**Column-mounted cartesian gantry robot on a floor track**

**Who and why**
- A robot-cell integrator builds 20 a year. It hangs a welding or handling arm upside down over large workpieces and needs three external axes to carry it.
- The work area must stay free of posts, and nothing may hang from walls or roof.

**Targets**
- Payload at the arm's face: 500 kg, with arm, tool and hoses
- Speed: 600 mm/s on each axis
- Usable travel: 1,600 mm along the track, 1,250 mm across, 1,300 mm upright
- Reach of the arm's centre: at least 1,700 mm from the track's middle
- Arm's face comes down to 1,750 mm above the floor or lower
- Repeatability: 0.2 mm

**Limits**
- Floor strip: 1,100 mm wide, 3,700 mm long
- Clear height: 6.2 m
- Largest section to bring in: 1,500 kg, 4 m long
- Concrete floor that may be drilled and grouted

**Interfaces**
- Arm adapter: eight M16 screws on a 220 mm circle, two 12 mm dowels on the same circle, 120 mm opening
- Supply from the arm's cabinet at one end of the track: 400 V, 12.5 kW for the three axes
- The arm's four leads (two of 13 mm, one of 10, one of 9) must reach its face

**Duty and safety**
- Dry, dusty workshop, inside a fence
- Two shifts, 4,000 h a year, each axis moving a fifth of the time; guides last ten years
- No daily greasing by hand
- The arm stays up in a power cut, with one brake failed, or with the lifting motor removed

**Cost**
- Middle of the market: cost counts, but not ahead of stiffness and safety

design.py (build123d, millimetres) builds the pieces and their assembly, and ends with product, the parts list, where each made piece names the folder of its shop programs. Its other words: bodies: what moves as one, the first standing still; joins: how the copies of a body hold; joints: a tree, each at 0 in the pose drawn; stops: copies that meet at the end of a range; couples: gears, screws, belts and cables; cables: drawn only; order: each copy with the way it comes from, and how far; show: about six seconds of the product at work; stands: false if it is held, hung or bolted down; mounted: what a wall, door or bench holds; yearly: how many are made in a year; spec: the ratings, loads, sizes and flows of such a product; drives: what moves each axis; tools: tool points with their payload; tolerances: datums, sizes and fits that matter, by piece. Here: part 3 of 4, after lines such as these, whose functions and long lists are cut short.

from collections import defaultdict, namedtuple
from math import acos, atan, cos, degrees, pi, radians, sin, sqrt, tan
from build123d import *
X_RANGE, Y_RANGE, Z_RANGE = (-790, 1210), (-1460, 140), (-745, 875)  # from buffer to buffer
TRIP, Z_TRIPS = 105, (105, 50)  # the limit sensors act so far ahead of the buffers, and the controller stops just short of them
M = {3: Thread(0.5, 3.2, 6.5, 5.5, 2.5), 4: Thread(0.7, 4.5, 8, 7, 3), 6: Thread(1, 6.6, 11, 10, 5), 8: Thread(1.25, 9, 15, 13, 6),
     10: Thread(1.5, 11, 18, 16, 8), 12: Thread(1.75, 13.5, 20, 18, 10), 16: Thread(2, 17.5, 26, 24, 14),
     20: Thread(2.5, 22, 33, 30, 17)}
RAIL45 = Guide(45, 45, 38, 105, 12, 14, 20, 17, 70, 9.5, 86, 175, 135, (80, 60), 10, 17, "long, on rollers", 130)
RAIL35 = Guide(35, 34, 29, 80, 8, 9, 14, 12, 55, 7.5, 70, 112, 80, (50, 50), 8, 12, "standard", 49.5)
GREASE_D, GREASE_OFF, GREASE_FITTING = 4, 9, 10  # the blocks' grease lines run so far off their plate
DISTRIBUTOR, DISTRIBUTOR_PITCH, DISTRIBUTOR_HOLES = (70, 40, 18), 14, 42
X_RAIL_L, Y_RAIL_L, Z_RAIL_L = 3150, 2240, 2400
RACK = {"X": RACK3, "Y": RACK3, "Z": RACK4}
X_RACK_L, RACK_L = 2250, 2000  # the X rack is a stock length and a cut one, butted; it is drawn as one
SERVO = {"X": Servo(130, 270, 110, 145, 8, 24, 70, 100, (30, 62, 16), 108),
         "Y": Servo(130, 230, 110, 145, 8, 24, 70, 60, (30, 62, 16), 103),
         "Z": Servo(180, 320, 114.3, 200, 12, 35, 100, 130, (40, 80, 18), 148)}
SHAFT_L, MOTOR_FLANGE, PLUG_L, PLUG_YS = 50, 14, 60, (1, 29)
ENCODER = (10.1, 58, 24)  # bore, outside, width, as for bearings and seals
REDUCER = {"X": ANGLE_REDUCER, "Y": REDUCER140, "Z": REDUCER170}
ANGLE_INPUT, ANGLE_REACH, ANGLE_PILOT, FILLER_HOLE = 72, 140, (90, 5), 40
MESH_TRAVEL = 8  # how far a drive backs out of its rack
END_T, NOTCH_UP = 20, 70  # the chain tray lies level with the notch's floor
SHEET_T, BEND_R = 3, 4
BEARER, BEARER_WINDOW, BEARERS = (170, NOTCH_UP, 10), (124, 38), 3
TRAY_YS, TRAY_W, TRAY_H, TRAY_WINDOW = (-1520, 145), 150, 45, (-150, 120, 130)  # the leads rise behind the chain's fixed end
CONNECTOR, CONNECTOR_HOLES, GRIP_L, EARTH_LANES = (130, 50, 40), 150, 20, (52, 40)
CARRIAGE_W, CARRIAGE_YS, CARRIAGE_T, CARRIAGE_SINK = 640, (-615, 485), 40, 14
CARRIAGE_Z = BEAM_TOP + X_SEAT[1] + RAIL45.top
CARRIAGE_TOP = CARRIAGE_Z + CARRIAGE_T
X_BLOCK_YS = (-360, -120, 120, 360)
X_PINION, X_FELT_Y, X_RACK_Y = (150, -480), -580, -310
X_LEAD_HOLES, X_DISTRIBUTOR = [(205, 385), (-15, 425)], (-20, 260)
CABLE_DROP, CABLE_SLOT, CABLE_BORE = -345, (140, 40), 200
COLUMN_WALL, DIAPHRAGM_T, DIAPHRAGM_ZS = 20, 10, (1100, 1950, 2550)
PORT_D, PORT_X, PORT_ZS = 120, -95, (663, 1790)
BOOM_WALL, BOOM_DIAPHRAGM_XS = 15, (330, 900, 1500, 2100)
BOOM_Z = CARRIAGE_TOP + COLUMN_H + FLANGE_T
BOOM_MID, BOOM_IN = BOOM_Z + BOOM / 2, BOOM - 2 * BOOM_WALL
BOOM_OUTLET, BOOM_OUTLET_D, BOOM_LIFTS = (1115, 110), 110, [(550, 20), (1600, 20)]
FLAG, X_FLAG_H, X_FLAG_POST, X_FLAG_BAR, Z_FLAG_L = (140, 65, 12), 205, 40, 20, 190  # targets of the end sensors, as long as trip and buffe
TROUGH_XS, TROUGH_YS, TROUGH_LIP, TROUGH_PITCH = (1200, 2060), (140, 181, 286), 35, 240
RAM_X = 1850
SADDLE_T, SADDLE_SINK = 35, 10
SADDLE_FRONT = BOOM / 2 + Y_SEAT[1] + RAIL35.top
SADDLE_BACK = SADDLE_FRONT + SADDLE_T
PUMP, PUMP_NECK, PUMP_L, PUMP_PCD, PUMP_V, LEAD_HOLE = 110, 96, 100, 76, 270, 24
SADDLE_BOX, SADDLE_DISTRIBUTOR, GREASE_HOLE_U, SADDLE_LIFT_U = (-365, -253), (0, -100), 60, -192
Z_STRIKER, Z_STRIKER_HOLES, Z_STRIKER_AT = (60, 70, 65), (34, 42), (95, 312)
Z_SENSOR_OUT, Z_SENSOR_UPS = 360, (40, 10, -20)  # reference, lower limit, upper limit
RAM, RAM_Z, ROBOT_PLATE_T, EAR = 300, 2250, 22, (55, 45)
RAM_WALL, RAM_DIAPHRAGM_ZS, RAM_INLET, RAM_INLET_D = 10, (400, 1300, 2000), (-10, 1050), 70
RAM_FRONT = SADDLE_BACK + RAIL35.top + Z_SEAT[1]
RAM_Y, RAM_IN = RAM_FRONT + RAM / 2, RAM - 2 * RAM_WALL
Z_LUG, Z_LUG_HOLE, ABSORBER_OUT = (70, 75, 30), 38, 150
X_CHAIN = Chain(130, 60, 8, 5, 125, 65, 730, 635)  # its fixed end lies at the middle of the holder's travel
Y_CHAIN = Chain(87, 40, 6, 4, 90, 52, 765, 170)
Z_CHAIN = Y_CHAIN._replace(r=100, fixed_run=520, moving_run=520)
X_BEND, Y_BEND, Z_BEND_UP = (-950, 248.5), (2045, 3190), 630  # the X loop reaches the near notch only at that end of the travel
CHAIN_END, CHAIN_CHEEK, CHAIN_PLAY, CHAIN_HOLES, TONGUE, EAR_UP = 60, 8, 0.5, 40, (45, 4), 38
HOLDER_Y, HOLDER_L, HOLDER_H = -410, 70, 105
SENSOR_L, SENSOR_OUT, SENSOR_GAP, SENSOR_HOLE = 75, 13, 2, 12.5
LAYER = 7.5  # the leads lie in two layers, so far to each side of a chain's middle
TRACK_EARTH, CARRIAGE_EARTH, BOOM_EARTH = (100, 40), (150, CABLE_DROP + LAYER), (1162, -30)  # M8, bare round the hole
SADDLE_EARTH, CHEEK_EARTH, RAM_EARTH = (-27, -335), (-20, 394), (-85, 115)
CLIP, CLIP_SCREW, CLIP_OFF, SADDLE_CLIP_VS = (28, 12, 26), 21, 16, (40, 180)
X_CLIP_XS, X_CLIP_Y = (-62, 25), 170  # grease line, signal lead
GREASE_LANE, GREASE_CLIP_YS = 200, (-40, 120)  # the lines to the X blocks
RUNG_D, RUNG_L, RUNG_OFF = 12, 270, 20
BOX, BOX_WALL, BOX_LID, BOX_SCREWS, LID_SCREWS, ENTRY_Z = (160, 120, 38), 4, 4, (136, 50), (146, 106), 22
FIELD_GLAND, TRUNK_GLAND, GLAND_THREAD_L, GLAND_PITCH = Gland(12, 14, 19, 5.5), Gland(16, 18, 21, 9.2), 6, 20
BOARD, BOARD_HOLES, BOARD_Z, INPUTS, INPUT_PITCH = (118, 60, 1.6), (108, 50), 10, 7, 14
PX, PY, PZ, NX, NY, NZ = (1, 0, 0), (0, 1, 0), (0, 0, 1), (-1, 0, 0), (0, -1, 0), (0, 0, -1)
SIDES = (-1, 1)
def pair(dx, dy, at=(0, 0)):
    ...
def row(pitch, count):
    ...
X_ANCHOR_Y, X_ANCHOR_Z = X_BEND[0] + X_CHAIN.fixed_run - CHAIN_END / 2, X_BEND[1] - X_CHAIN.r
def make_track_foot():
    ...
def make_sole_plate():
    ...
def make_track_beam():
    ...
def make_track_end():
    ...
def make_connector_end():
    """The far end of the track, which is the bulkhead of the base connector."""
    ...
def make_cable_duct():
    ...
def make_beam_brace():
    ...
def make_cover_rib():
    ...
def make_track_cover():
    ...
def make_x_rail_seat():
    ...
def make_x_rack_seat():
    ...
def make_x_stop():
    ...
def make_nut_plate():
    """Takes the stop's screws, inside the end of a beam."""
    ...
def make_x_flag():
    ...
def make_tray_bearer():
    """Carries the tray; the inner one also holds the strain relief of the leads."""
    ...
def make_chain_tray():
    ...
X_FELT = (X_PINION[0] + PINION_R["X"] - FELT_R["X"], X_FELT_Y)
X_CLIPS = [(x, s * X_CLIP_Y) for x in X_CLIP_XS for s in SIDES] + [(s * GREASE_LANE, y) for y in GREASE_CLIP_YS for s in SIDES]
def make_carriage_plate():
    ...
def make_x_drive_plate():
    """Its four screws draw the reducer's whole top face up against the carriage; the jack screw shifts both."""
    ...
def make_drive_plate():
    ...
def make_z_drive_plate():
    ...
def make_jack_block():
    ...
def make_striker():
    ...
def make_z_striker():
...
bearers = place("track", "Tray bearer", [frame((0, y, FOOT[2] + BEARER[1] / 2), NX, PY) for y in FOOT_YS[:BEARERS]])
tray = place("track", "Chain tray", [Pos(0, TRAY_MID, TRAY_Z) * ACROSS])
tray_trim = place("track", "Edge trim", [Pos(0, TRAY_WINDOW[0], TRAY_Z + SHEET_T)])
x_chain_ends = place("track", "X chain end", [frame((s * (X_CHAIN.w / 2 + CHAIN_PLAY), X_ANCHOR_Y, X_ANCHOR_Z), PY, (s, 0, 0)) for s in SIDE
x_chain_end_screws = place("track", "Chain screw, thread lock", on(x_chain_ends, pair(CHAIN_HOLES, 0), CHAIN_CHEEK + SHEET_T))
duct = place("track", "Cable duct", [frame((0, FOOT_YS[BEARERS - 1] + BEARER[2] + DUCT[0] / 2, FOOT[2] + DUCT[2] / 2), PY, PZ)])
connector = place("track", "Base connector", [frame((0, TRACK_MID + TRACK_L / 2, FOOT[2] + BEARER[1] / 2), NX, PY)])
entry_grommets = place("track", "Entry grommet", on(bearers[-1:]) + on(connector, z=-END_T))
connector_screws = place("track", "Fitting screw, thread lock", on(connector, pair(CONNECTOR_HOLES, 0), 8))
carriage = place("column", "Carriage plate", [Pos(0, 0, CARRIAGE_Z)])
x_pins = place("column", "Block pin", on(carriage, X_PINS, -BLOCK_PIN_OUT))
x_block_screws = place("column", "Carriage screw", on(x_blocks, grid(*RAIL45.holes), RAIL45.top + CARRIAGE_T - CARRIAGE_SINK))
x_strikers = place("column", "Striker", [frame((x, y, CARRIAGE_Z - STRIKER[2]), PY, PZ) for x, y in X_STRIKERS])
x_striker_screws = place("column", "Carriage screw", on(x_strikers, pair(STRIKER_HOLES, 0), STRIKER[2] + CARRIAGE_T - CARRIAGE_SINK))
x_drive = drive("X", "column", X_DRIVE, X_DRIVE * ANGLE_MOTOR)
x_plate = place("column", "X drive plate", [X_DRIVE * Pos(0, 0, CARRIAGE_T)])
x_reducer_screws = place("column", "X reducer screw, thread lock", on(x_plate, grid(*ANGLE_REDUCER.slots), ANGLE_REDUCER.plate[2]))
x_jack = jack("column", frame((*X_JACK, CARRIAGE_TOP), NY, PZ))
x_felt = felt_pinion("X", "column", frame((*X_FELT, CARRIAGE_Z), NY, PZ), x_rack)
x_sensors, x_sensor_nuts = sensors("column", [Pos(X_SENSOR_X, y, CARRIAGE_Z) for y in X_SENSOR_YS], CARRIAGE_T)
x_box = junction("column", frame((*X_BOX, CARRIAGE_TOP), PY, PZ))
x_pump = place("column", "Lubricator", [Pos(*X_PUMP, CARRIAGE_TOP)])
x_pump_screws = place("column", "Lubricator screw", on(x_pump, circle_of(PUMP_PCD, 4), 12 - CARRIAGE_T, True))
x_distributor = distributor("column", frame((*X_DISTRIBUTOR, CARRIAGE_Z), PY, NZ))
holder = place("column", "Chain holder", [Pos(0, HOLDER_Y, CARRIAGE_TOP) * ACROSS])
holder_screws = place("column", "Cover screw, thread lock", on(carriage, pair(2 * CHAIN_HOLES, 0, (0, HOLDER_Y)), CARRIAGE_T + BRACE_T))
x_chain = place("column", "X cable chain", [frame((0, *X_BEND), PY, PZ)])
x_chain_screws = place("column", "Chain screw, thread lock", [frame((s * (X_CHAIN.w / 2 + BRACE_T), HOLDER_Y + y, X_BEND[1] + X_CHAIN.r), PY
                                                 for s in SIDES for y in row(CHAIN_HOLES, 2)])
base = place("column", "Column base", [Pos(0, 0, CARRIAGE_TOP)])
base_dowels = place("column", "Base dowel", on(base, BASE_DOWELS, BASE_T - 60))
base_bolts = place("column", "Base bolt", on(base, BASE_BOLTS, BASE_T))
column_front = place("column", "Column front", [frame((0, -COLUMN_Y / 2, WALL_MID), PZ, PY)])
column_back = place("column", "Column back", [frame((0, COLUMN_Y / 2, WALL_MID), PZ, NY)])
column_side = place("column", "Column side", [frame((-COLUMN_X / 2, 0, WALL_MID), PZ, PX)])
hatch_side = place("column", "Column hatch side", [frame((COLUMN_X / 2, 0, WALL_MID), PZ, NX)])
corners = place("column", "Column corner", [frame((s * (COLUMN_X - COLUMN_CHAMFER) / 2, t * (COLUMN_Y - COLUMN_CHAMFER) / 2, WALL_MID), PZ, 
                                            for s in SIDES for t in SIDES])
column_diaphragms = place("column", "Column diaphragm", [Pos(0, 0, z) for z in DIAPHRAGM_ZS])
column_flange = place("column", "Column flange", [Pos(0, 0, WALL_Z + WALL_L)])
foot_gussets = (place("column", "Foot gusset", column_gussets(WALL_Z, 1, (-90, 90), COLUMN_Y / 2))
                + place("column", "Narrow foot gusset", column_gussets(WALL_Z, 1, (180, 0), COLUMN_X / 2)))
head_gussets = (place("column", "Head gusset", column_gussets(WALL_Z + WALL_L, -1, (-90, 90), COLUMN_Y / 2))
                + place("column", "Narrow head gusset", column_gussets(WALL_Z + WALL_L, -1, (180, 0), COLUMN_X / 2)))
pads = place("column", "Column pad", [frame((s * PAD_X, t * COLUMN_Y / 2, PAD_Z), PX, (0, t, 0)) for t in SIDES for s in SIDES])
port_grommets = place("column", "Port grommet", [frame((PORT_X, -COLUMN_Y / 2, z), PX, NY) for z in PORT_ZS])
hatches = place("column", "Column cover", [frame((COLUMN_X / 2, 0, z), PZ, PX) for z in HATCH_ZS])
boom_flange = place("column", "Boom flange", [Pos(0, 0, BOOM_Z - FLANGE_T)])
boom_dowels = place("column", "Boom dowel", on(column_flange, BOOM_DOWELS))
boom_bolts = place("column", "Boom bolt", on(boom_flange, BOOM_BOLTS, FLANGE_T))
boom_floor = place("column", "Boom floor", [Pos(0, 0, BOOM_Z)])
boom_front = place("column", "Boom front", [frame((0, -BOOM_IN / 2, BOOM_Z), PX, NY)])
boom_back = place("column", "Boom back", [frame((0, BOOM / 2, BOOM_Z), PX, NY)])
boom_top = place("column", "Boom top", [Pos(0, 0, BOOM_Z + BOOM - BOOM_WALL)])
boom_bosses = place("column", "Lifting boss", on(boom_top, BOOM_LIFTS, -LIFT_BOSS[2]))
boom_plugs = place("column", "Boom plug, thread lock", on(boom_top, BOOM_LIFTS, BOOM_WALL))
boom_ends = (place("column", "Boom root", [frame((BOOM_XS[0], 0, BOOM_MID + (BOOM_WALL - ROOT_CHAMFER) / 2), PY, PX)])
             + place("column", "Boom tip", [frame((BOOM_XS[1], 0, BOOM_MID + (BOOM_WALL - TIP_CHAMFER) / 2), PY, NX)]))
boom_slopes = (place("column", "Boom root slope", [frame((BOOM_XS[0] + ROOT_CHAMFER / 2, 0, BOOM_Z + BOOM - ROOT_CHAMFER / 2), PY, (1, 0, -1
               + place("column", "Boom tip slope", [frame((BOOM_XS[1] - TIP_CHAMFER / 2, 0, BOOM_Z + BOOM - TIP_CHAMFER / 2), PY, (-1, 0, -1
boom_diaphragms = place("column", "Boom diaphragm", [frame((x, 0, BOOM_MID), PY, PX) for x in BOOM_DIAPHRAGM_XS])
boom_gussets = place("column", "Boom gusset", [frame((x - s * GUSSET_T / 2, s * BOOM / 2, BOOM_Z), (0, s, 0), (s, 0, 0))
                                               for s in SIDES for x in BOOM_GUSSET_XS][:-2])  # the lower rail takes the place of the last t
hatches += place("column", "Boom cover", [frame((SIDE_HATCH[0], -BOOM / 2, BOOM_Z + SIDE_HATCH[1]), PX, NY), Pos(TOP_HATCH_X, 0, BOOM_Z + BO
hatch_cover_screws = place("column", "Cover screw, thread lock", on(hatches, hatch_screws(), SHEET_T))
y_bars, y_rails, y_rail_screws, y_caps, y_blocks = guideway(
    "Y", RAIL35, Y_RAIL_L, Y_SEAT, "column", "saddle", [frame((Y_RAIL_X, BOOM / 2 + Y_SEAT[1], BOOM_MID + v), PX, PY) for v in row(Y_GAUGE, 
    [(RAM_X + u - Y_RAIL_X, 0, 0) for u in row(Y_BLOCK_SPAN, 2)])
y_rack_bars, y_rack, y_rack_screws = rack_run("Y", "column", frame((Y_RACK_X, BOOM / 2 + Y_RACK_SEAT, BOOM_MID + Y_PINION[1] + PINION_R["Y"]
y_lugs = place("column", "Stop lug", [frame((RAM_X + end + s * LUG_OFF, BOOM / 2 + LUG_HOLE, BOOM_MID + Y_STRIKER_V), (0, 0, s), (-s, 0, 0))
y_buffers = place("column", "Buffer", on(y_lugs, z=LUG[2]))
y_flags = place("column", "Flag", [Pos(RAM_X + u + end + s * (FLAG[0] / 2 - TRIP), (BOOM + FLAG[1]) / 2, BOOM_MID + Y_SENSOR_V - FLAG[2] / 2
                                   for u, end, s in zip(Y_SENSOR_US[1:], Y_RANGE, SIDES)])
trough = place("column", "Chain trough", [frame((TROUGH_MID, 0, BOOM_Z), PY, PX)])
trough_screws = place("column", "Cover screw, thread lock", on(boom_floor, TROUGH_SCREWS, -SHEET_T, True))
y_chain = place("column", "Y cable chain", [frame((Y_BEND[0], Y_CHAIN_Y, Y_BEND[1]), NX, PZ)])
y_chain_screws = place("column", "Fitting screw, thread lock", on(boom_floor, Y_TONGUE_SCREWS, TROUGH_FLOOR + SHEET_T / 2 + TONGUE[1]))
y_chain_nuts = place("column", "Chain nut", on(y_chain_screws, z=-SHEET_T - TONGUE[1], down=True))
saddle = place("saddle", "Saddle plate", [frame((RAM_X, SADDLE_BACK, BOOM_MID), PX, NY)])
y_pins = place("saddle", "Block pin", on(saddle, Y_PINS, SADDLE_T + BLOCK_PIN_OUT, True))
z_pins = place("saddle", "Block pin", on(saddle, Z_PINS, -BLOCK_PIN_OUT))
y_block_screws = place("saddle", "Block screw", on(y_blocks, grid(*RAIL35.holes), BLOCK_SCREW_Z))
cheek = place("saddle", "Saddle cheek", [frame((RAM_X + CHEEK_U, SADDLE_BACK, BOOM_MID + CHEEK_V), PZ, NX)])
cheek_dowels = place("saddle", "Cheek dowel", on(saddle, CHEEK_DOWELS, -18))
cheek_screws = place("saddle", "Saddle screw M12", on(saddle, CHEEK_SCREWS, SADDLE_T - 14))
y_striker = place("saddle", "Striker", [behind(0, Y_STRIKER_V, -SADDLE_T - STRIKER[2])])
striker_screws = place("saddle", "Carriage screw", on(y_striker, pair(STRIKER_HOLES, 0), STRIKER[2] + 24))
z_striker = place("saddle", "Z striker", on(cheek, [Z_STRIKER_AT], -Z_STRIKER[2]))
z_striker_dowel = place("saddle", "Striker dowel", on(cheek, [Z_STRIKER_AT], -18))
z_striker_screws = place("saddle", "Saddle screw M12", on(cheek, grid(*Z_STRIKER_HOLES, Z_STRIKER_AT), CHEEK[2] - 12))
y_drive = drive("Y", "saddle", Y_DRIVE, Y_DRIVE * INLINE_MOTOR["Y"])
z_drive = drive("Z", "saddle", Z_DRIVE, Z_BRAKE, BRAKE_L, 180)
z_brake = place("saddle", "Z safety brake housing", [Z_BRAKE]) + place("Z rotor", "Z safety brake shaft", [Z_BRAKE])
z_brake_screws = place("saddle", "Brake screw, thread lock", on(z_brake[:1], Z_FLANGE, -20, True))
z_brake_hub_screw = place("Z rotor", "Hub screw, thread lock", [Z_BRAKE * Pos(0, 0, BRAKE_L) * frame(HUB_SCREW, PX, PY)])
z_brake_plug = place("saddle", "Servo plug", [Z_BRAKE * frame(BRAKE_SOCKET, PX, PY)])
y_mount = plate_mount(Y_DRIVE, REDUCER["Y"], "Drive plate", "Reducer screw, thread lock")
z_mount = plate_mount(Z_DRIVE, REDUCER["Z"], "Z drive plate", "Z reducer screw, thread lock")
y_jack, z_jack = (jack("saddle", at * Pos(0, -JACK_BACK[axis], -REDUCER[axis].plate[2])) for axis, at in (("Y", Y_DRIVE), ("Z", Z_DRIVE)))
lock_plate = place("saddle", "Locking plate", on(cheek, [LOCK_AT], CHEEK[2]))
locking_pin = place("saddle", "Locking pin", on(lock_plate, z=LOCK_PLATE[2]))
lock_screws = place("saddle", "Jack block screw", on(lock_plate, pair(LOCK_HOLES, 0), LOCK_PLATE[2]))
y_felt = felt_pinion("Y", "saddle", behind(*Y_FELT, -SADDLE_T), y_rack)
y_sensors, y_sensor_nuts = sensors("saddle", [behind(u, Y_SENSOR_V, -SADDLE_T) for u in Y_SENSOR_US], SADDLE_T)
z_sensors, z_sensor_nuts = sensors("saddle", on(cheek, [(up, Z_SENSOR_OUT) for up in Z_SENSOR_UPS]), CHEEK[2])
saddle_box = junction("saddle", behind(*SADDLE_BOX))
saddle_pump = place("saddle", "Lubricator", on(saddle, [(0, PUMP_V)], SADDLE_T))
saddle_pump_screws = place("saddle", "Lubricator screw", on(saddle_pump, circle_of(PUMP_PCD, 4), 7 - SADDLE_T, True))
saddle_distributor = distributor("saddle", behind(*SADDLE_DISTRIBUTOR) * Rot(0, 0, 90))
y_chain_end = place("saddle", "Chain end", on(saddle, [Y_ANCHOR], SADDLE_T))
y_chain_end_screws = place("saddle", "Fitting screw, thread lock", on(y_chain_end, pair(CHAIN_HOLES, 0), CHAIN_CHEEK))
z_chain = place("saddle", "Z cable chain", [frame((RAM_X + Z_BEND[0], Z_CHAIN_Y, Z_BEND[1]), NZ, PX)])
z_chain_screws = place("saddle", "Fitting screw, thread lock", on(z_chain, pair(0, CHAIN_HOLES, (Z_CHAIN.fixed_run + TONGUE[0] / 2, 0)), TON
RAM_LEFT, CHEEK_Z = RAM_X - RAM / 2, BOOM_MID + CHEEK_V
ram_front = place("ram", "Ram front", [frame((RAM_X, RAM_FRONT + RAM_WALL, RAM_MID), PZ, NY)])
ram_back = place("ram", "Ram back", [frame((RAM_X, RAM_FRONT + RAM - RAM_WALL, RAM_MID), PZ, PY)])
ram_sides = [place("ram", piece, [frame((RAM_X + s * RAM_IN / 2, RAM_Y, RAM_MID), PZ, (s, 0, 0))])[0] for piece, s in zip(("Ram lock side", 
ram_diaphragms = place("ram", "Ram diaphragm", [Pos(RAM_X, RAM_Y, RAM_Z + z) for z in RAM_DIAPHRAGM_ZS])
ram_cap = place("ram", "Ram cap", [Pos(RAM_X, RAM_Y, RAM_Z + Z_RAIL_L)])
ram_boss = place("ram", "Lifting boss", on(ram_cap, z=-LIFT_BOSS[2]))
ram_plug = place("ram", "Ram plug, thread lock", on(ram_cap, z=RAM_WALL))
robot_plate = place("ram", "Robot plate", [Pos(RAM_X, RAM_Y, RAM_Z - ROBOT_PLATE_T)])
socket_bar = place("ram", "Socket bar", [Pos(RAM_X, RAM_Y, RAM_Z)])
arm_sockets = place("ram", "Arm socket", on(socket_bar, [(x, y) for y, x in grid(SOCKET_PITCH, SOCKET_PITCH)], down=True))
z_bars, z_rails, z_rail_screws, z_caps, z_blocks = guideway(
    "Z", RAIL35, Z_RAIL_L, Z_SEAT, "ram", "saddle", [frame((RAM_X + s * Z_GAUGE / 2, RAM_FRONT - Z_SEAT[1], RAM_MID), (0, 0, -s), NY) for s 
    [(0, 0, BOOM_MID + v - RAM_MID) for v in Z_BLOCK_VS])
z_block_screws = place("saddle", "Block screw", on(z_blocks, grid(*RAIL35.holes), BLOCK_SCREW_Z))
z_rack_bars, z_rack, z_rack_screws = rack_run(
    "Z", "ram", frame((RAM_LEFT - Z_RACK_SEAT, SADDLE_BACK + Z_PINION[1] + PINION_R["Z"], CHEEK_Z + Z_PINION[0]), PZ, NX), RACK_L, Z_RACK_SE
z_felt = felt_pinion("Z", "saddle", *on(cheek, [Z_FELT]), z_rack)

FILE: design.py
Z_LUG_OFF = Z_STRIKER[0] / 2 + ABSORBER_OUT + Z_LUG[2]
z_lugs = place("ram", "Absorber lug", [frame((RAM_LEFT - Z_LUG_HOLE, SADDLE_BACK + Z_STRIKER_AT[1], CHEEK_Z + Z_STRIKER_AT[0] - end - s * Z_LUG_OFF), (0, s, 0), (0, 0, s))
                                       for end, s in zip(Z_RANGE, SIDES)])
z_absorbers = place("ram", "Shock absorber", on(z_lugs, z=Z_LUG[2] + ABSORBER_OUT))
z_absorber_nuts = place("ram", "Absorber nut", on(z_lugs, z=Z_LUG[2]) + on(z_lugs, down=True))
z_flags = place("ram", "Z flag", [frame((RAM_LEFT - FLAG[1] / 2, SADDLE_BACK + Z_SENSOR_OUT - FLAG[2] / 2, CHEEK_Z + up - end - s * (Z_FLAG_L / 2 - trip)), PZ, PY)
                                  for up, end, trip, s in zip(Z_SENSOR_UPS[1:], Z_RANGE, Z_TRIPS, SIDES)])
z_chain_end = place("ram", "Chain end", [frame((RAM_X + Z_BEND[0] + Z_CHAIN.r + EAR_UP, RAM_FRONT + RAM, Z_BEND[1] - Z_CHAIN.moving_run + CHAIN_END / 2), PZ, PY)])
z_chain_end_screws = place("ram", "Fitting screw, thread lock", on(z_chain_end, pair(CHAIN_HOLES, 0), CHAIN_CHEEK))
ram_grommet = place("ram", "Ram grommet", [frame((RAM_X + RAM_INLET[0], RAM_FRONT + RAM, RAM_Z + RAM_INLET[1]), PX, PY)])

# ---------------------------------------------------------------- what holds, guards and earths the leads
column_rungs = place("column", "Cable rung", on(column_diaphragms, [(0, RUNG_OFF)], DIAPHRAGM_T + RUNG_D / 2))
boom_rungs = place("column", "Cable rung", [at * Rot(0, 0, 90) for at in on(boom_diaphragms[:2], [(BOOM_OUTLET[1] - RUNG_OFF, 0)], DIAPHRAGM_T + RUNG_D / 2)])
boom_grommet = place("column", "Boom grommet", on(boom_floor, [BOOM_OUTLET], down=True))
lead_grommets = place("column", "Carriage grommet", on(carriage, X_LEAD_HOLES, CARRIAGE_T))
x_clips = place("column", "Cable clip", on(carriage, X_CLIPS, down=True))
saddle_clips = place("saddle", "Cable clip", on(saddle, [(0, v) for v in SADDLE_CLIP_VS], down=True))
x_clip_screws, saddle_clip_screws = (place(body, "Clip screw, thread lock", on(clips, [(CLIP_SCREW, 0)], 2)) for body, clips in (("column", x_clips), ("saddle", saddle_clips)))
SPARE_GLANDS = [x_box[1][k] for k in (3, 4, 6)]
gland_plugs = place("column", "Gland plug", on(SPARE_GLANDS, z=FIELD_GLAND.height))
EARTH = {"track": earth_point("track", on(track_ends[1:], [TRACK_EARTH], END_T), 90), "carriage": earth_point("column", on(carriage, [CARRIAGE_EARTH], CARRIAGE_T), 180),
         "boom": earth_point("column", on(boom_floor, [BOOM_EARTH], down=True), -90), "saddle": earth_point("saddle", on(saddle, [SADDLE_EARTH], SADDLE_T), 90),
         "cheek": earth_point("saddle", on(cheek, [CHEEK_EARTH], down=True)), "ram": earth_point("ram", on(ram_back, [RAM_EARTH], RAM_WALL), -90)}


# ================================================================ cables
def point(name, x=0, y=0, z=0):
    return tuple((PLACES[name] * Pos(x, y, z)).position)


def run(body, d, *corners):
    """Points and directions along straight runs that are joined by bends of 3.3 diameters."""
    spots = [Vector(c) for c in corners]
    ways = [(b - a).normalized() for a, b in zip(spots, spots[1:])]
    through = [(spots[0], ways[0])]
    for spot, way_in, way_out in zip(spots[1:], ways, ways[1:]):
        lead = 3.3 * d * tan(radians(way_in.get_angle(way_out)) / 2)
        through += [(spot - way_in * lead, way_in), (spot + way_out * lead, way_out)]
    return [[body, [round(v, 2) for v in spot], [round(v, 4) for v in way]] for spot, way in through + [(spots[-1], ways[-1])]]


def chain_bend(body, name, chain, lane, layer=0):
    """Round the bend of a chain, from its fixed run to its moving run."""
    turned = [PLACES[name[0]] * Rot(0, a, 0) * Pos(0, lane, chain.r + layer) for a in (-180, -135, -90, -45, 0)]
    return [[body, [round(v, 2) for v in at.position], [round(v, 4) for v in at.x_axis.direction]] for at in turned]


def lanes(names, middle=0):
    """Side by side about a middle, 2 apart."""
    edge, out = middle - sum(LEADS[n] + 2 for n in names) / 2, {}
    for n in names:
        out[n] = edge + LEADS[n] / 2 + 1
        edge += LEADS[n] + 2
    return out


def into_box(box, k):
    """Through gland k to its terminal on the board."""
    return [point(box[1][k], z=40), point(box[1][k], z=-12), point(box[0][0], row(INPUT_PITCH, INPUTS)[k], 28, BOARD_Z + 5)]


def trunk_end(box):
    return [point(box[0][0], 0, y, z) for y, z in ((-44, ENTRY_Z), (-28, BOARD_Z + 7))]


SADDLE_LEADS = {"Z brake": 8, "Z power": 13, "Z encoder": 8, "Y encoder": 8, "Y power": 11, "saddle signals": 9}
OWN_LEADS = {**SADDLE_LEADS, "carriage signals": 9, "X encoder": 8, "X power": 12}
ARM_LEADS = {"arm power 1 to 3": 13, "arm power 4 to 6": 13, "arm tool": 9, "arm encoders": 10}
LEADS = {**OWN_LEADS, **ARM_LEADS}
LAYERS = {name: LAYER if name in ARM_LEADS else -LAYER for name in LEADS}
ARM_LANE, EARTH_LANE = 9, -28  # in the Y and Z chains
X_LANES, Y_LANES = {**lanes(OWN_LEADS), **lanes(ARM_LEADS, -29.5)}, {**lanes(SADDLE_LEADS), **lanes(ARM_LEADS, ARM_LANE)}
PLUGS = {f"{axis} {kind}": point(plug, z=PLUG_L - 15) for axis, plugs in zip("XYZ", (x_drive.plugs, y_drive.plugs, z_drive.plugs + z_brake_plug))
         for kind, plug in zip(("power", "encoder", "brake"), plugs)}
UNDER_CARRIAGE, UNDER_SADDLE = 200, BOOM_MID - 377
EARTH_D, FORK_X, Z_FOOT_X = 7, RAM_X + Y_ANCHOR[0] - CHAIN_END / 2, RAM_X + Z_BEND[0] - Z_CHAIN.r


def along_track(d, x, layer):
    """From the base connector through the duct, up into the X chain and round its bend."""
    start, rise, low = point(connector[0], -x, -layer, 15), TRAY_WINDOW[0] - layer / 2, X_ANCHOR_Z - layer
    return (run("track", d, start, (x, rise + 25, start[2]), (x, rise - 30, low), (x, X_ANCHOR_Y, low))
            + chain_bend("column", x_chain, X_CHAIN, -x, layer))


def into_trough(x, y, layer):
    """From under the boom's outlet down to the fixed end of the Y chain."""
    low = Y_BEND[1] - Y_CHAIN.r + 1.5  # over the heads of the chain's screws
    return [(x, y, low + 83 - layer / 2), (x, y, low + layer), (TROUGH_XS[0] + 70, y, low + layer)]

def lead(name):
    """From the base connector through as many chains as it needs."""
    d, x, layer = LEADS[name], X_LANES[name], LAYERS[name]
    way, high, down, below = along_track(d, x, layer), X_BEND[1] + X_CHAIN.r + layer, CABLE_DROP + layer, UNDER_CARRIAGE + layer
    drop = [(x, HOLDER_Y, high), (x, down, high)]
    if name.startswith("X"):
        px, py, pz = PLUGS[name]
        return way + run("column", d, *drop, (x, down, pz), (px, py - 50, pz), PLUGS[name])
    drop.append((x, down, below))
    if name == "carriage signals":
        hole, clipped = X_LEAD_HOLES[0], CARRIAGE_Z - CLIP_OFF
        return way + run("column", d, *drop, (x, -280, below), (x, -220, clipped), (x, 200, clipped), (x, hole[1], below),
                         (*hole, below), (*hole, CARRIAGE_TOP + ENTRY_Z), *trunk_end(x_box))
    lane = Y_LANES[name]
    y, z, out, inside, high = Y_CHAIN_Y - lane, BOOM_MID - 20 - x, BOOM_OUTLET[0] - 18 - x, BOOM_OUTLET[1] - layer, Y_BEND[1] + Y_CHAIN.r - layer
    way += run("column", d, *drop, (x, -layer, below), (x, -layer, z), (BOOM_DIAPHRAGM_XS[0] - 60, inside, z), (out, inside, z),
               (out, inside, BOOM_Z - 35 - layer / 2), *into_trough(out, y, layer))
    way += chain_bend("column", y_chain, Y_CHAIN, lane, -layer)
    down, below = FORK_X - 60 + layer, UNDER_SADDLE - layer
    cross = Z_FOOT_X - lane - (103 if name in ARM_LEADS else 57)  # clear of the ram's rack, stops and flags
    under = [(FORK_X, y, high), (down, y, high), (down, y + 15, below), (cross, y + 15, below)]
    if name == "saddle signals":
        bx, by, _ = trunk_end(saddle_box)[0]
        return way + run("saddle", d, *under, (cross, by, below), (bx, by, below), *trunk_end(saddle_box))
    if name in ARM_LEADS:
        y, ix, iy, iz = Z_CHAIN_Y + lane, RAM_X + RAM_INLET[0], RAM_Y + lane - ARM_LANE, RAM_Z + RAM_INLET[1] - lane + ARM_LANE
        socket = point(arm_sockets[list(ARM_LEADS).index(name)])
        way += run("saddle", d, *under, (cross, y, below), (Z_FOOT_X, y, below), (Z_FOOT_X, y, Z_BEND[1] - Z_CHAIN.fixed_run))
        way += chain_bend("saddle", z_chain, Z_CHAIN, lane)
        return way + run("ram", d, (ix, y, Z_BEND[1] - Z_CHAIN.moving_run), (ix, y, iz), (ix, iy, iz), (ix, iy, RAM_Z + 300), (*socket[:2], RAM_Z + 100), socket)
    px, py, pz = PLUGS[name]
    rise = {"Y power": SADDLE_BACK + 58, "Y encoder": SADDLE_BACK + 74, "Z brake": py + 50}.get(name)
    if rise:
        aside = px - 14 * (name == "Y encoder")
        return way + run("saddle", d, *under, (cross, rise, below), (aside, rise, below), (aside, rise, pz), *[(px, py - 50, pz)] * (aside != px), PLUGS[name])
    return way + run("saddle", d, *under, (cross, py, below), (px + 150, py, below), (px + 50, py, pz), PLUGS[name])


def earth_leads():
    """16 mm2, from the connector to track and carriage, and on across the Y and Z guides; they lie beside the arm's leads."""
    ends, d = {name: point(lug[0], 20, 0, 5.5) for name, (lug, _) in EARTH.items()}, EARTH_D
    (x, y, z), (ex, ey, ez) = point(connector[0], -EARTH_LANES[0], -LAYER, 15), ends["track"]
    ways = [run("track", d, (x, y, z), (x, ey - 65, z), (ex, ey - 65, z), (ex, ey - 65, ez + 40), (ex, ey, ez + 40), ends["track"])]
    x, (_, ey, ez), high = EARTH_LANES[1], ends["carriage"], X_BEND[1] + X_CHAIN.r + LAYER
    ways.append(along_track(d, x, LAYER) + run("column", d, (x, HOLDER_Y, high), (x, ey, high), (x, ey, ez), ends["carriage"]))
    (x, by, bz), (ex, ey, ez), y, high = ends["boom"], ends["saddle"], Y_CHAIN_Y - EARTH_LANE, Y_BEND[1] + Y_CHAIN.r - LAYER
    ways.append(run("column", d, ends["boom"], (x, by + 40, bz), *into_trough(x, y, LAYER)) + chain_bend("column", y_chain, Y_CHAIN, EARTH_LANE, -LAYER)
                + run("saddle", d, (FORK_X, y, high), (ex, y, high), (ex, ey, ez + 25), ends["saddle"]))
    (x, y, z), (ex, ey, ez), fork = ends["cheek"], ends["ram"], Z_FOOT_X + 2 * Z_CHAIN.r
    ways.append(run("saddle", d, ends["cheek"], (x, y, z + 25), (Z_FOOT_X, y, z + 60), (Z_FOOT_X, y, Z_BEND[1] - Z_CHAIN.fixed_run))
                + chain_bend("saddle", z_chain, Z_CHAIN, y - Z_CHAIN_Y)
                + run("ram", d, (fork, y, Z_BEND[1] - Z_CHAIN.moving_run), (fork, y, ez), (fork + 40, y, ez), (ex - 25, ey, ez), ends["ram"]))
    return ways


def sensor_leads():
    """Sensors and lubricators, each to its gland."""
    ways = []
    for k, name in enumerate(x_sensors):
        ways.append(run("column", 5, point(name, z=SENSOR_L), point(name, z=SENSOR_L + 20), (-135, 325 + 10 * k, CARRIAGE_TOP + 43), *into_box(x_box, k)))
    x, y = X_LEAD_HOLES[1]
    ways.append(run("column", 5, point(x_pump[0], 5), point(x_pump[0], 5, 0, -65), (x, y, CARRIAGE_TOP - 65), (x, y, CARRIAGE_TOP + ENTRY_Z), *into_box(x_box, 5)[1:]))
    for k, name in enumerate(z_sensors, 1):
        end, (_, y, z) = into_box(saddle_box, k), point(name)
        ways.append(run("saddle", 5, point(name, z=SENSOR_L), (end[0][0], y, z), (end[0][0], y, CHEEK_Z + 126), (*end[0][:2], CHEEK_Z + 126), *end[1:]))
    for k, name in enumerate(y_sensors):
        end, turn = into_box(saddle_box, k + 4), point(name, z=SENSOR_L + 21 + 7 * k)
        ways.append(run("saddle", 5, point(name, z=SENSOR_L), turn, (end[0][0], end[0][1] + 5 * (k + 1), turn[2]), *end))
    gap, top, end = SADDLE_BACK + 17, BOOM_MID + PUMP_V, into_box(saddle_box, 0)
    ways.append(run("saddle", 5, (RAM_X, SADDLE_FRONT, top), (RAM_X, gap, top), (RAM_X, gap, BOOM_MID - 10), (RAM_X - 175, gap, BOOM_MID - 10),
                    (RAM_X - 190, gap + 40, BOOM_MID - 55), (end[0][0], gap + 55, BOOM_MID - 55), *end))
    return ways


def grease_lines():
    """From the lubricators to the axles of the felt wheels and to the distributors."""
    d, gap, top, loop = GREASE_D, SADDLE_BACK + 14, BOOM_MID + PUMP_V, CARRIAGE_TOP + 16
    lane, clipped = X_CLIP_XS[0], CARRIAGE_Z - CLIP_OFF
    x_end, y_end, z_end = (point(felt[0], z=-18) for felt in (x_felt, y_felt, z_felt))
    x_in, saddle_in = (point(block[0], DISTRIBUTOR[0] / 2 - GREASE_FITTING, 0, GREASE_OFF) for block, _ in (x_distributor, saddle_distributor))
    return [run("column", d, point(x_pump[0], -5), point(x_pump[0], -5, 0, -CARRIAGE_T - CLIP_OFF), (lane, X_CLIP_Y + 40, clipped), (lane, CABLE_DROP, clipped),
                (lane, CABLE_DROP, loop), (-90, CABLE_DROP, loop), (-90, X_FELT_Y, loop), (*X_FELT, loop), x_end),
            run("column", d, point(x_pump[0], 0, -5), point(x_pump[0], 0, -5, -CARRIAGE_T - GREASE_OFF), (x_in[0], x_in[1] + 40, x_in[2]), x_in),
            run("saddle", d, (RAM_X - 6, SADDLE_FRONT, top), (RAM_X - 6, gap, top), (RAM_X - 6, gap, y_end[2] + 70), (y_end[0], gap, y_end[2] + 70),
                (y_end[0], gap, y_end[2]), y_end),
            run("saddle", d, (RAM_X + 6, SADDLE_FRONT, top), (RAM_X + 6, gap, top), (RAM_X + 6, gap, BOOM_MID - 25), (RAM_X - 165, gap, BOOM_MID - 25),
                (RAM_X - 170, gap + 90, z_end[2] + 50), (z_end[0] - 35, gap + 90, z_end[2] + 50), (z_end[0] - 35, *z_end[1:]), z_end),
            run("saddle", d, (RAM_X, SADDLE_FRONT, top - 6), (RAM_X, saddle_in[1], top - 6), saddle_in)]


def block_lines():
    """From a distributor to each runner block."""
    def outlet(unit, k, side):
        return point(unit[0][0], row(DISTRIBUTOR_PITCH, 4)[k], side * (DISTRIBUTOR[1] / 2 - GREASE_FITTING), GREASE_OFF)

    def port(block, guide, ahead=0):
        return point(block, guide.block_l / 2 + ahead, 0, guide.top - GREASE_OFF)

    ways = []
    for n, block in enumerate(x_blocks):
        side, k = SIDES[n // 4], n % 4
        start, (x, y, z), lane = outlet(x_distributor, k, side), port(block, RAIL45, 26), side * (GREASE_LANE + row(6, 4)[k])
        ways.append(run("column", GREASE_D, start, (lane, start[1], z), (lane, y, z), (x, y, z), port(block, RAIL45)))
    for block, k in zip(y_blocks + z_blocks, (0, 0, 3, 3, 2, 1, 2, 1)):
        x, y, z = end = port(block, RAIL35)
        side = SIDES[x > RAM_X]
        start, hole = outlet(saddle_distributor, k, side), RAM_X + side * GREASE_HOLE_U
        corners = [(hole, *start[1:]), (hole, start[1], z), (hole, y, z)] if block in y_blocks else [(x, *start[1:])]
        ways.append(run("saddle", GREASE_D, start, *corners, end))
    return ways


# ================================================================ welds and order of assembly
def welds(some, others):
    return [[a, b, "weld"] for a in some for b in others]


def put(names, way=PZ, travel=100):
    """A step for each direction that the copies come from; way is in their own coordinates."""
    by_way = defaultdict(list)
    for name in names:
        by_way[tuple(round(a - b, 4) + 0 for a, b in zip(point(name, *way), point(name)))].append(name)
    return [{"put": group, "from": list(direction), "travel": travel} for direction, group in by_way.items()]


def put_each(*lots):
    """Lot after lot, each along its own z."""
    return [step for names in lots for step in put(names)]


def one_by_one(names, way=PZ, travel=100):
    return [step for name in names for step in put([name], way, travel)]


def put_unit(names, way=PZ, travel=100):
    return [{**put(names[:1], way, travel)[0], "put": names}]


def put_from_the_side(names, lift=250, out=300):
    """Bolts under an overhang: in toward the column, then down."""
    return [{"put": [name], "path": [[0, 0, lift], [round(v) for v in Vector(point(name)[:2]).normalized() * out]]} for name in names]


def group(name, group_steps, *path):
    return [{"group": name, "steps": group_steps}, {"put": [f"@{name}"], "path": [list(move) for move in path]}]


def fit_servo(unit):
    return put_unit(unit.servo) + put(unit.servo_screws, travel=320) + put(unit.hub_screw) + put(unit.plugs, travel=20)


def fit_pinion(unit):
    return put(unit.pinion, NZ) + put(unit.pinion_screws)


def fit_jack(name, jack_parts, way):
    block, block_screws, nut, screw = jack_parts
    return group(f"{name} jack", put_each(block, nut, screw), [150 * v for v in way]) + put(block_screws)


def fit_drive(name, unit, mount, way, *out_of_mesh):
    part, reducer_screws, _, _ = mount
    return group(name, put_unit(unit.reducer) + put_each(part, reducer_screws) + fit_pinion(unit), *out_of_mesh, [150 * v for v in way])


column_walls = column_front + column_back + column_side + hatch_side
# MAG welds. The seams that close a box (column corners, boom top and slopes, ram back, cap and robot plate) fill their grooves from outside
# and are dressed flush; the others are fillets, 10 at the column's ends and 8 or less elsewhere, those inside laid before the box is closed.
# The column's corner seams carry 15 MPa of shear in a buffer stop. No bead is drawn, so the grooves stand open
# Track, column, boom and ram go out for stress relief at 600 C, and then to a boring mill for their seats and joint faces, which have 2 to 5 of stock.
WELDS = (
    welds(beams, feet + track_ends) + welds(beams[:1], soles[:4] + braces + ribs[:6] + x_bars[:2]) + welds(beams[1:], soles[4:] + ribs[6:] + x_bars[2:])
    + [[sole, feet[k % 4 + n], "weld"] for k, sole in enumerate(soles) for n in (0, 1)]
    + [[a, b, "weld"] for a, b in zip(braces + x_rack_bars[::-1] + bearers + x_flags, soles[1:3] + soles[4:7:2] + feet[:BEARERS] + braces)] + welds(tray, bearers)
    + welds(duct, feet[BEARERS - 1:]) + welds(boom_bosses, boom_top) + welds(ram_boss, ram_cap) + welds(locking_pin, lock_plate)
    + welds(column_walls + corners, base + column_flange) + welds(column_diaphragms, column_walls[1:])
    + [[corner, wall, "weld"] for k, corner in enumerate(corners) for wall in (column_walls[k % 2], column_walls[2 + k // 2])]
    + [[g, column_walls[k % 16 // 4], "weld"] for k, g in enumerate(foot_gussets + head_gussets)] + welds(foot_gussets, base) + welds(head_gussets, column_flange)
    + [[rung, plate_name, "weld"] for rung, plate_name in zip(column_rungs + boom_rungs + nut_plates, column_diaphragms + boom_diaphragms[:2] + 2 * beams)]
    + welds(pads[:2], column_front) + welds(pads[2:], column_back)
    + welds(boom_front + boom_back, boom_floor + boom_top + boom_ends + boom_slopes + boom_diaphragms + boom_flange)
    + welds(boom_floor, boom_diaphragms + boom_ends + boom_flange) + welds(boom_top, boom_slopes) + [[a, b, "weld"] for a, b in zip(boom_ends, boom_slopes)]
    + welds(boom_gussets, boom_flange) + welds(boom_gussets[:4], boom_front) + welds(boom_gussets[4:] + y_bars + y_rack_bars + y_lugs + y_flags, boom_back)
    + welds(ram_sides, ram_front + ram_back + ram_diaphragms) + welds(ram_front, ram_diaphragms + z_bars) + welds(socket_bar, robot_plate)
    + welds(ram_cap + robot_plate, ram_front + ram_back + ram_sides) + welds(ram_sides[:1], z_rack_bars + z_lugs + z_flags))

TRACK_STEPS = (
    put(beams[:1]) + put(feet, NZ) + put(soles, NZ) + put(beams[1:]) + one_by_one(braces, PY, 200)
    + [{"put": names, "from": list(way), "travel": 100} for names, way in ((nut_plates[:2], NY), (nut_plates[2:], PY))] + put(track_ends, NZ) + put(ribs, PX)
    + one_by_one(x_bars + x_rack_bars, travel=200) + put_each(bearers, x_flags, duct) + put(tray, PY)
    + put_each(levellers, leveller_nuts, x_rails, x_rail_screws, x_caps, x_rack, x_rack_screws)
    + put(entry_grommets, NZ, 30) + put_each(connector, connector_screws, tray_trim, *EARTH["track"])
    + put(x_chain_ends, NZ, 30) + put(x_chain_end_screws, travel=20)
    + [{"put": x_blocks[k::len(X_BLOCK_YS)], "from": list(PY), "travel": 2400} for k in range(len(X_BLOCK_YS))])
CARRIAGE_STEPS = (
    put(carriage) + put(x_pins, NZ) + put(x_strikers[2:], NZ) + put(x_striker_screws[4:])
    + put_each(x_sensors, x_sensor_nuts, *x_box, gland_plugs, x_pump, x_pump_screws, *x_distributor) + put(holder, PY) + put(holder_screws)
    + put_each(lead_grommets, x_clips, x_clip_screws, *EARTH["carriage"]))
# The X drive slides in under the carriage's near end and is screwed from above; it comes out the same way, with the column standing.
X_DRIVE_STEPS = (
    group("X drive", put_unit(x_drive.reducer) + fit_pinion(x_drive) + fit_servo(x_drive), (-MESH_TRAVEL, 0, 0), (0, 0, -ANGLE_PILOT[1] - 1), (0, -570, 0), (0, 0, 400))
    + put_each(x_plate, x_reducer_screws) + fit_jack("X drive", x_jack, PZ) + [{"put": x_felt, "path": [[0, 0, -20], [-2 * MESH_TRAVEL, 0, 0], [0, -100, 0], [0, 0, 400]]}]
    + put(x_strikers[:2], NX) + put(x_striker_screws[:4]))
COLUMN_STEPS = (
    put(column_back) + put(column_diaphragms, NY, 500) + put(column_rungs, NY, 500) + put(column_side + hatch_side, NZ) + put(column_front, NZ) + put(corners, NZ)
    + put(base, NZ) + put(column_flange) + put(foot_gussets + head_gussets, PX) + put(pads))
BOOM_STEPS = (
    put(boom_floor) + put(boom_diaphragms, PY) + put(boom_rungs, PX, 400) + put(boom_front) + put(boom_back, NZ) + put(boom_ends, NZ) + put(boom_slopes, NZ)
    + group("boom top", put(boom_top) + put(boom_bosses, NZ), (0, 0, 100))
    + put(boom_flange, NZ) + put(boom_gussets, PX) + one_by_one(y_bars + y_rack_bars) + put(y_lugs + y_flags, PY)
    + put_each(y_rails, y_rail_screws, y_caps, y_rack, y_rack_screws, y_buffers, boom_grommet, *EARTH["boom"])
    + [{"put": names, "from": list(PX), "travel": 1000} for names in (y_blocks[::2], y_blocks[1::2])])
SADDLE_STEPS = (
    put(saddle) + put(cheek_dowels + y_pins + z_pins, NZ) + put(cheek, PY) + put(cheek_screws) + put(y_striker, NZ)
    + put_each(striker_screws, y_sensors, y_sensor_nuts, saddle_pump, saddle_pump_screws, y_chain_end, y_chain_end_screws, *saddle_box)
    + put_each(saddle_clips, saddle_clip_screws, *saddle_distributor, *EARTH["saddle"], *EARTH["cheek"]) + put_unit(y_felt))
RAM_STEPS = (
    put(ram_front) + put(ram_diaphragms, PY) + put_each(ram_sides, ram_back) + group("ram head", put(ram_cap) + put(ram_boss, NZ), (0, 0, 100))
    + group("ram foot", put_each(robot_plate, socket_bar), (0, 0, -100)) + one_by_one(z_bars + z_rack_bars) + put(z_lugs, PY) + put(z_flags, NY)
    + put_each(z_rails, z_rail_screws, z_caps, z_rack, z_rack_screws) + put(z_absorbers, travel=200) + put(z_absorber_nuts, travel=200)
    + put_each(arm_sockets, ram_grommet, z_chain_end, z_chain_end_screws, *EARTH["ram"])
    + [{"put": names, "from": list(PZ), "travel": 1600} for names in (z_blocks[1::2], z_blocks[::2])])

# The bare track is levelled on steel shims (0.9 kN a screw), locked, grouted under its feet and sole plates, and anchored before the carriage goes on.
# The grout then carries the machine, at under 1 MPa. Shims, grout and anchors belong to the foundation and aren't drawn
# Column and boom are squared on their bolts; only then are their dowel holes drilled and reamed through both plates.
# The leads are drawn in before plugs, lids and covers are closed
ORDER = (
    TRACK_STEPS + group("carriage", CARRIAGE_STEPS, (0, 0, 400)) + put_each(x_block_screws, x_stops, x_stop_screws, x_buffers)
    + group("column", COLUMN_STEPS, (0, 0, 200)) + put_from_the_side(base_bolts + base_dowels) + X_DRIVE_STEPS
    + group("boom", BOOM_STEPS, (0, 0, 200)) + put_from_the_side(boom_bolts + boom_dowels, 200)
    + group("saddle", SADDLE_STEPS, (0, 300, 0)) + put(y_block_screws, travel=500)
    + put_unit(z_felt) + put(z_striker_dowel, NZ) + put(z_striker, NZ) + put_each(z_striker_screws, z_sensors, z_sensor_nuts)
    + fit_drive("Y drive", y_drive, y_mount, PY, (0, 0, -MESH_TRAVEL)) + put(y_mount[2], travel=300) + put(y_mount[3], travel=300) + fit_jack("Y drive", y_jack, PY)
    + fit_drive("Z drive", z_drive, z_mount, NX)
    + [{"put": [name], "path": [[-60, 0, 0], [0, 0, 20 if point(name)[2] > CHEEK_Z else -20], [0, 400, 0]]} for name in z_mount[2] + z_mount[3]]
    + fit_jack("Z drive", z_jack, NZ) + put_unit(z_brake)
    + [{"put": [name], "path": [[40, 0, 0], [0, 0, 300 if point(name)[2] > CHEEK_Z else -300]]} for name in z_brake_screws]
    + fit_servo(z_drive) + put_each(z_brake_hub_screw, z_brake_plug) + fit_servo(y_drive)
    + group("locking pin", put_each(lock_plate, locking_pin), (-150, 0, 0)) + put(lock_screws)
    + group("ram", RAM_STEPS, (0, 10, 0), (700, 0, 0)) + put(z_block_screws, travel=45)
    + put(z_chain, NX, 500) + put(z_chain_screws, travel=30)
    + group("Y chain", put(trough) + put_each(y_chain, y_chain_screws, y_chain_nuts), (0, 0, -300)) + put(trough_screws)
    + [{"put": x_chain, "path": [[0, -450, 0], [0, 0, 400]]}] + put(x_chain_screws, travel=20)
    + put(covers, PX) + put_each(cover_screws, port_grommets, hatches, hatch_cover_screws, boom_plugs, ram_plug))


def copies(piece, shape):
    return [PLACES[name] * shape for name in named(piece)]


if __name__ == "__main__":
    assembly = Compound(children=[
        *copies("Track foot", make_track_foot()),  # Track foot
        *copies("Sole plate", make_sole_plate()),  # Sole plate
        *copies("Track beam", make_track_beam()),  # Track beam
        *copies("Track end", make_track_end()),  # Track end
        *copies("Connector end", make_connector_end()),  # Connector end
        *copies("Cable duct", make_cable_duct()),  # Cable duct
        *copies("Beam brace", make_beam_brace()),  # Beam brace
        *copies("Cover rib", make_cover_rib()),  # Cover rib
        *copies("Track cover", make_track_cover()),  # Track cover
        *copies("X rail seat", make_x_rail_seat()),  # X rail seat
        *copies("X rack seat", make_x_rack_seat()),  # X rack seat
        *copies("X stop", make_x_stop()),  # X stop
        *copies("Nut plate", make_nut_plate()),  # Nut plate
        *copies("X flag", make_x_flag()),  # X flag
        *copies("Tray bearer", make_tray_bearer()),  # Tray bearer
        *copies("Chain tray", make_chain_tray()),  # Chain tray
        *copies("Carriage plate", make_carriage_plate()),  # Carriage plate
        *copies("X drive plate", make_x_drive_plate()),  # X drive plate
        *copies("Chain holder", make_chain_holder()),  # Chain holder
        *copies("Striker", make_striker()),  # Striker
        *copies("Jack block", make_jack_block()),  # Jack block
        *copies("Column base", make_column_base()),  # Column base
        *copies("Column front", make_column_front()),  # Column front
        *copies("Column back", make_column_back()),  # Column back
        *copies("Column side", make_column_side()),  # Column side
        *copies("Column hatch side", make_column_hatch_side()),  # Column hatch side
        *copies("Column corner", make_column_corner()),  # Column corner
        *copies("Column diaphragm", make_column_diaphragm()),  # Column diaphragm
        *copies("Cable rung", make_cable_rung()),  # Cable rung
        *copies("Column flange", make_column_flange()),  # Column flange
        *copies("Foot gusset", make_foot_gusset()),  # Foot gusset
        *copies("Narrow foot gusset", make_narrow_foot_gusset()),  # Narrow foot gusset
        *copies("Head gusset", make_head_gusset()),  # Head gusset
        *copies("Narrow head gusset", make_narrow_head_gusset()),  # Narrow head gusset
        *copies("Column pad", make_column_pad()),  # Column pad
        *copies("Column cover", make_hatch_cover()),  # Column cover
        *copies("Boom flange", make_boom_flange()),  # Boom flange
        *copies("Boom floor", make_boom_floor()),  # Boom floor
        *copies("Boom front", make_boom_front()),  # Boom front
        *copies("Boom back", make_boom_back()),  # Boom back
        *copies("Boom top", make_boom_top()),  # Boom top
        *copies("Lifting boss", make_lifting_boss()),  # Lifting boss
        *copies("Boom root", make_boom_root()),  # Boom root
        *copies("Boom tip", make_boom_tip()),  # Boom tip
        *copies("Boom root slope", make_boom_root_slope()),  # Boom root slope
        *copies("Boom tip slope", make_boom_tip_slope()),  # Boom tip slope
        *copies("Boom diaphragm", make_boom_diaphragm()),  # Boom diaphragm
        *copies("Boom gusset", make_foot_gusset()),  # Boom gusset
        *copies("Boom cover", make_hatch_cover()),  # Boom cover
        *copies("Y rail seat", make_y_rail_seat()),  # Y rail seat
        *copies("Y rack seat", make_y_rack_seat()),  # Y rack seat
        *copies("Stop lug", make_stop_lug()),  # Stop lug
        *copies("Flag", make_flag()),  # Flag
        *copies("Chain trough", make_chain_trough()),  # Chain trough
        *copies("Saddle plate", make_saddle_plate()),  # Saddle plate
        *copies("Saddle cheek", make_saddle_cheek()),  # Saddle cheek
        *copies("Drive plate", make_drive_plate()),  # Drive plate
        *copies("Z drive plate", make_z_drive_plate()),  # Z drive plate
        *copies("Z striker", make_z_striker()),  # Z striker
        *copies("Locking plate", make_locking_plate()),  # Locking plate
        *copies("Locking pin", make_locking_pin()),  # Locking pin
        *copies("Ram front", make_ram_front()),  # Ram front
        *copies("Ram back", make_ram_back()),  # Ram back
        *copies("Ram side", make_ram_side()),  # Ram side
        *copies("Ram lock side", make_ram_lock_side()),  # Ram lock side
        *copies("Ram diaphragm", make_ram_diaphragm()),  # Ram diaphragm
        *copies("Ram cap", make_ram_cap()),  # Ram cap
        *copies("Robot plate", make_robot_plate()),  # Robot plate
        *copies("Socket bar", make_socket_bar()),  # Socket bar
        *copies("Z flag", make_z_flag()),  # Z flag
        *copies("Absorber lug", make_absorber_lug()),  # Absorber lug
        *copies("Z rail seat", make_z_rail_seat()),  # Z rail seat
        *copies("Z rack seat", make_z_rack_seat()),  # Z rack seat
        *copies("Sensor board", make_sensor_board()),  # Sensor board
        *copies("X rail", make_rail(RAIL45, X_RAIL_L)),  # X rail
        *copies("X runner block", make_runner_block(RAIL45)),  # X runner block
        *copies("X rack", make_rack(RACK["X"], X_RACK_L)),  # X rack
        *copies("X pinion", make_pinion("X")),  # X pinion
        *copies("X felt axle", make_felt_axle("X")),  # X felt axle
        *copies("X felt wheel", make_felt_wheel("X")),  # X felt wheel
        *copies("X reducer housing", make_angle_housing()),  # X reducer housing
        *copies("X reducer output", make_reducer_output("X")),  # X reducer output
        *copies("X reducer input", make_reducer_input(SERVO["X"])),  # X reducer input
        *copies("X reducer taper bearing", make_ring(*REDUCER["X"].bearing)),  # X reducer taper bearing
        *copies("X reducer seal", make_shaft_seal(*REDUCER["X"].seal)),  # X reducer seal
        *copies("X servo housing", make_servo_housing(SERVO["X"])),  # X servo housing
        *copies("X servo stator", make_servo_stator(SERVO["X"])),  # X servo stator
        *copies("X servo rotor", make_servo_rotor(SERVO["X"])),  # X servo rotor
        *copies("X servo bearing", make_ring(*SERVO["X"].bearing)),  # X servo bearing
        *copies("X servo brake", make_ring(20.4, SERVO["X"].brake, 50)),  # X servo brake
        *copies("X servo encoder", make_ring(*ENCODER)),  # X servo encoder
        *copies("Y rail", make_rail(RAIL35, Y_RAIL_L)),  # Y rail
        *copies("Y runner block", make_runner_block(RAIL35)),  # Y runner block
        *copies("Y rack", make_rack(RACK["Y"], RACK_L)),  # Y rack
        *copies("Y pinion", make_pinion("Y")),  # Y pinion
        *copies("Y felt axle", make_felt_axle("Y")),  # Y felt axle
        *copies("Y felt wheel", make_felt_wheel("Y")),  # Y felt wheel
        *copies("Y reducer housing", make_reducer_housing("Y", 8)),  # Y reducer housing
        *copies("Y reducer output", make_reducer_output("Y")),  # Y reducer output
        *copies("Y reducer input", make_reducer_input(SERVO["Y"])),  # Y reducer input
        *copies("Y reducer taper bearing", make_ring(*REDUCER["Y"].bearing)),  # Y reducer taper bearing
        *copies("Y reducer seal", make_shaft_seal(*REDUCER["Y"].seal)),  # Y reducer seal
        *copies("Y servo housing", make_servo_housing(SERVO["Y"])),  # Y servo housing
        *copies("Y servo stator", make_servo_stator(SERVO["Y"])),  # Y servo stator
        *copies("Y servo rotor", make_servo_rotor(SERVO["Y"])),  # Y servo rotor
        *copies("Y servo bearing", make_ring(*SERVO["Y"].bearing)),  # Y servo bearing
        *copies("Y servo brake", make_ring(20.4, SERVO["Y"].brake, 50)),  # Y servo brake
        *copies("Y servo encoder", make_ring(*ENCODER)),  # Y servo encoder
        *copies("Z rail", make_rail(RAIL35, Z_RAIL_L)),  # Z rail
        *copies("Z runner block", make_runner_block(RAIL35)),  # Z runner block
        *copies("Z rack", make_rack(RACK["Z"], RACK_L)),  # Z rack
        *copies("Z pinion", make_pinion("Z")),  # Z pinion
        *copies("Z felt axle", make_felt_axle("Z")),  # Z felt axle
        *copies("Z felt wheel", make_felt_wheel("Z")),  # Z felt wheel
        *copies("Z reducer housing", make_reducer_housing("Z", M[12].clear)),  # Z reducer housing
        *copies("Z reducer output", make_reducer_output("Z")),  # Z reducer output
        *copies("Z reducer input", make_reducer_input(SERVO["Z"])),  # Z reducer input
        *copies("Z reducer taper bearing", make_ring(*REDUCER["Z"].bearing)),  # Z reducer taper bearing
        *copies("Z reducer seal", make_shaft_seal(*REDUCER["Z"].seal)),  # Z reducer seal
        *copies("Z servo housing", make_servo_housing(SERVO["Z"])),  # Z servo housing
        *copies("Z servo stator", make_servo_stator(SERVO["Z"])),  # Z servo stator
        *copies("Z servo rotor", make_servo_rotor(SERVO["Z"])),  # Z servo rotor
        *copies("Z servo bearing", make_ring(*SERVO["Z"].bearing)),  # Z servo bearing
        *copies("Z servo brake", make_ring(20.4, SERVO["Z"].brake, 50)),  # Z servo brake
        *copies("Z servo encoder", make_ring(*ENCODER)),  # Z servo encoder
        *copies("Z safety brake housing", make_brake_housing(SERVO["Z"])),  # Z safety brake housing
        *copies("Z safety brake shaft", make_brake_shaft(SERVO["Z"])),  # Z safety brake shaft
        *copies("Buffer", make_buffer()),  # Buffer
        *copies("Shock absorber", make_absorber()),  # Shock absorber
        *copies("Absorber nut", make_absorber_nut()),  # Absorber nut
        *copies("Rail cap 45", make_rail_cap(RAIL45)),  # Rail cap 45
        *copies("Rail cap 35", make_rail_cap(RAIL35)),  # Rail cap 35
        *copies("X cable chain", make_x_chain()),  # X cable chain
        *copies("X chain end", make_x_chain_end()),  # X chain end
        *copies("Y cable chain", make_chain(Y_CHAIN)),  # Y cable chain
        *copies("Z cable chain", make_chain(Z_CHAIN)),  # Z cable chain
        *copies("Chain end", make_chain_end()),  # Chain end
        *copies("Proximity sensor", make_sensor()),  # Proximity sensor
        *copies("Lubricator", make_lubricator()),  # Lubricator
        *copies("Grease distributor", make_distributor()),  # Grease distributor
        *copies("Junction box", make_junction_box()),  # Junction box
        *copies("Junction lid", make_junction_lid()),  # Junction lid
        *copies("Field gland", make_gland(FIELD_GLAND)),  # Field gland
        *copies("Trunk gland", make_gland(TRUNK_GLAND)),  # Trunk gland
        *copies("Base connector", make_base_connector()),  # Base connector
        *copies("Servo plug", make_plug()),  # Servo plug
        *copies("Arm socket", make_arm_socket()),  # Arm socket
        *copies("Port grommet", make_grommet(PORT_D, COLUMN_WALL, 0)),  # Port grommet
        *copies("Ram grommet", make_grommet(RAM_INLET_D, RAM_WALL, RAM_INLET_D - 6)),  # Ram grommet
        *copies("Boom grommet", make_grommet(BOOM_OUTLET_D, BOOM_WALL, BOOM_OUTLET_D - 6)),  # Boom grommet
        *copies("Carriage grommet", make_grommet(LEAD_HOLE + 1, CARRIAGE_T, LEAD_HOLE - 5)),  # Carriage grommet
        *copies("Edge trim", make_edge_trim(*TRAY_WINDOW[1:], SHEET_T)),  # Edge trim
        *copies("Entry grommet", make_entry_grommet()),  # Entry grommet
        *copies("Gland plug", make_gland_plug()),  # Gland plug

        *copies("Cable clip", make_cable_clip()),  # Cable clip
        *copies("Earth lug", make_earth_lug()),  # Earth lug
        *copies("Rail screw M12", make_cap_screw(12, 35)),  # Rail screw M12
        *copies("Rail screw M8", make_cap_screw(8, 30)),  # Rail screw M8
        *copies("Rack screw", make_cap_screw(8, 30)),  # Rack screw
        *copies("Z rack screw", make_cap_screw(10, 40)),  # Z rack screw
        *copies("Pinion screw, thread lock", make_cap_screw(8, 30)),  # Pinion screw, thread lock
        *copies("Servo screw M8, thread lock", make_cap_screw(8, 30)),  # Servo screw M8, thread lock
        *copies("Servo screw M12, thread lock", make_cap_screw(12, 30)),  # Servo screw M12, thread lock
        *copies("Reducer screw, thread lock", make_cap_screw(8, 25)),  # Reducer screw, thread lock
        *copies("X reducer screw, thread lock", make_cap_screw(12, 80)),  # X reducer screw, thread lock
        *copies("Z reducer screw, thread lock", make_cap_screw(10, 25)),  # Z reducer screw, thread lock
        *copies("Distributor screw, thread lock", make_cap_screw(4, 25)),  # Distributor screw, thread lock
        *copies("Brake screw, thread lock", make_cap_screw(12, 35)),  # Brake screw, thread lock
        *copies("Earth screw, thread lock", make_cap_screw(8, 12)),  # Earth screw, thread lock
        *copies("Clip screw, thread lock", make_cap_screw(4, 8)),  # Clip screw, thread lock
        *copies("Hub screw, thread lock", make_cap_screw(6, 16)),  # Hub screw, thread lock
        *copies("Jack block screw", make_cap_screw(8, 30)),  # Jack block screw
        *copies("Block screw", make_cap_screw(8, 35)),  # Block screw
        *copies("Carriage screw", make_cap_screw(10, 40)),  # Carriage screw
        *copies("Stop screw", make_cap_screw(16, 90)),  # Stop screw
        *copies("Saddle screw M12", make_cap_screw(12, 40)),  # Saddle screw M12
        *copies("Lubricator screw", make_cap_screw(6, 40)),  # Lubricator screw
        *copies("Box screw", make_cap_screw(4, 10)),  # Box screw
        *copies("Board screw", make_cap_screw(3, 6)),  # Board screw
        *copies("Chain screw, thread lock", make_button_screw(10)),  # Chain screw, thread lock
        *copies("Cover screw, thread lock", make_button_screw(12)),  # Cover screw, thread lock
        *copies("Fitting screw, thread lock", make_button_screw(16)),  # Fitting screw, thread lock
        *copies("Base bolt", make_cap_screw(20, 60)),  # Base bolt
        *copies("Boom bolt", make_bolt(20, 40)),  # Boom bolt
        *copies("Jack screw", make_bolt(8, 45)),  # Jack screw
        *copies("Jack nut", make_nut(8)),  # Jack nut
        *copies("Chain nut", make_nut(6)),  # Chain nut
        *copies("Sensor nut", make_nut(12)),  # Sensor nut
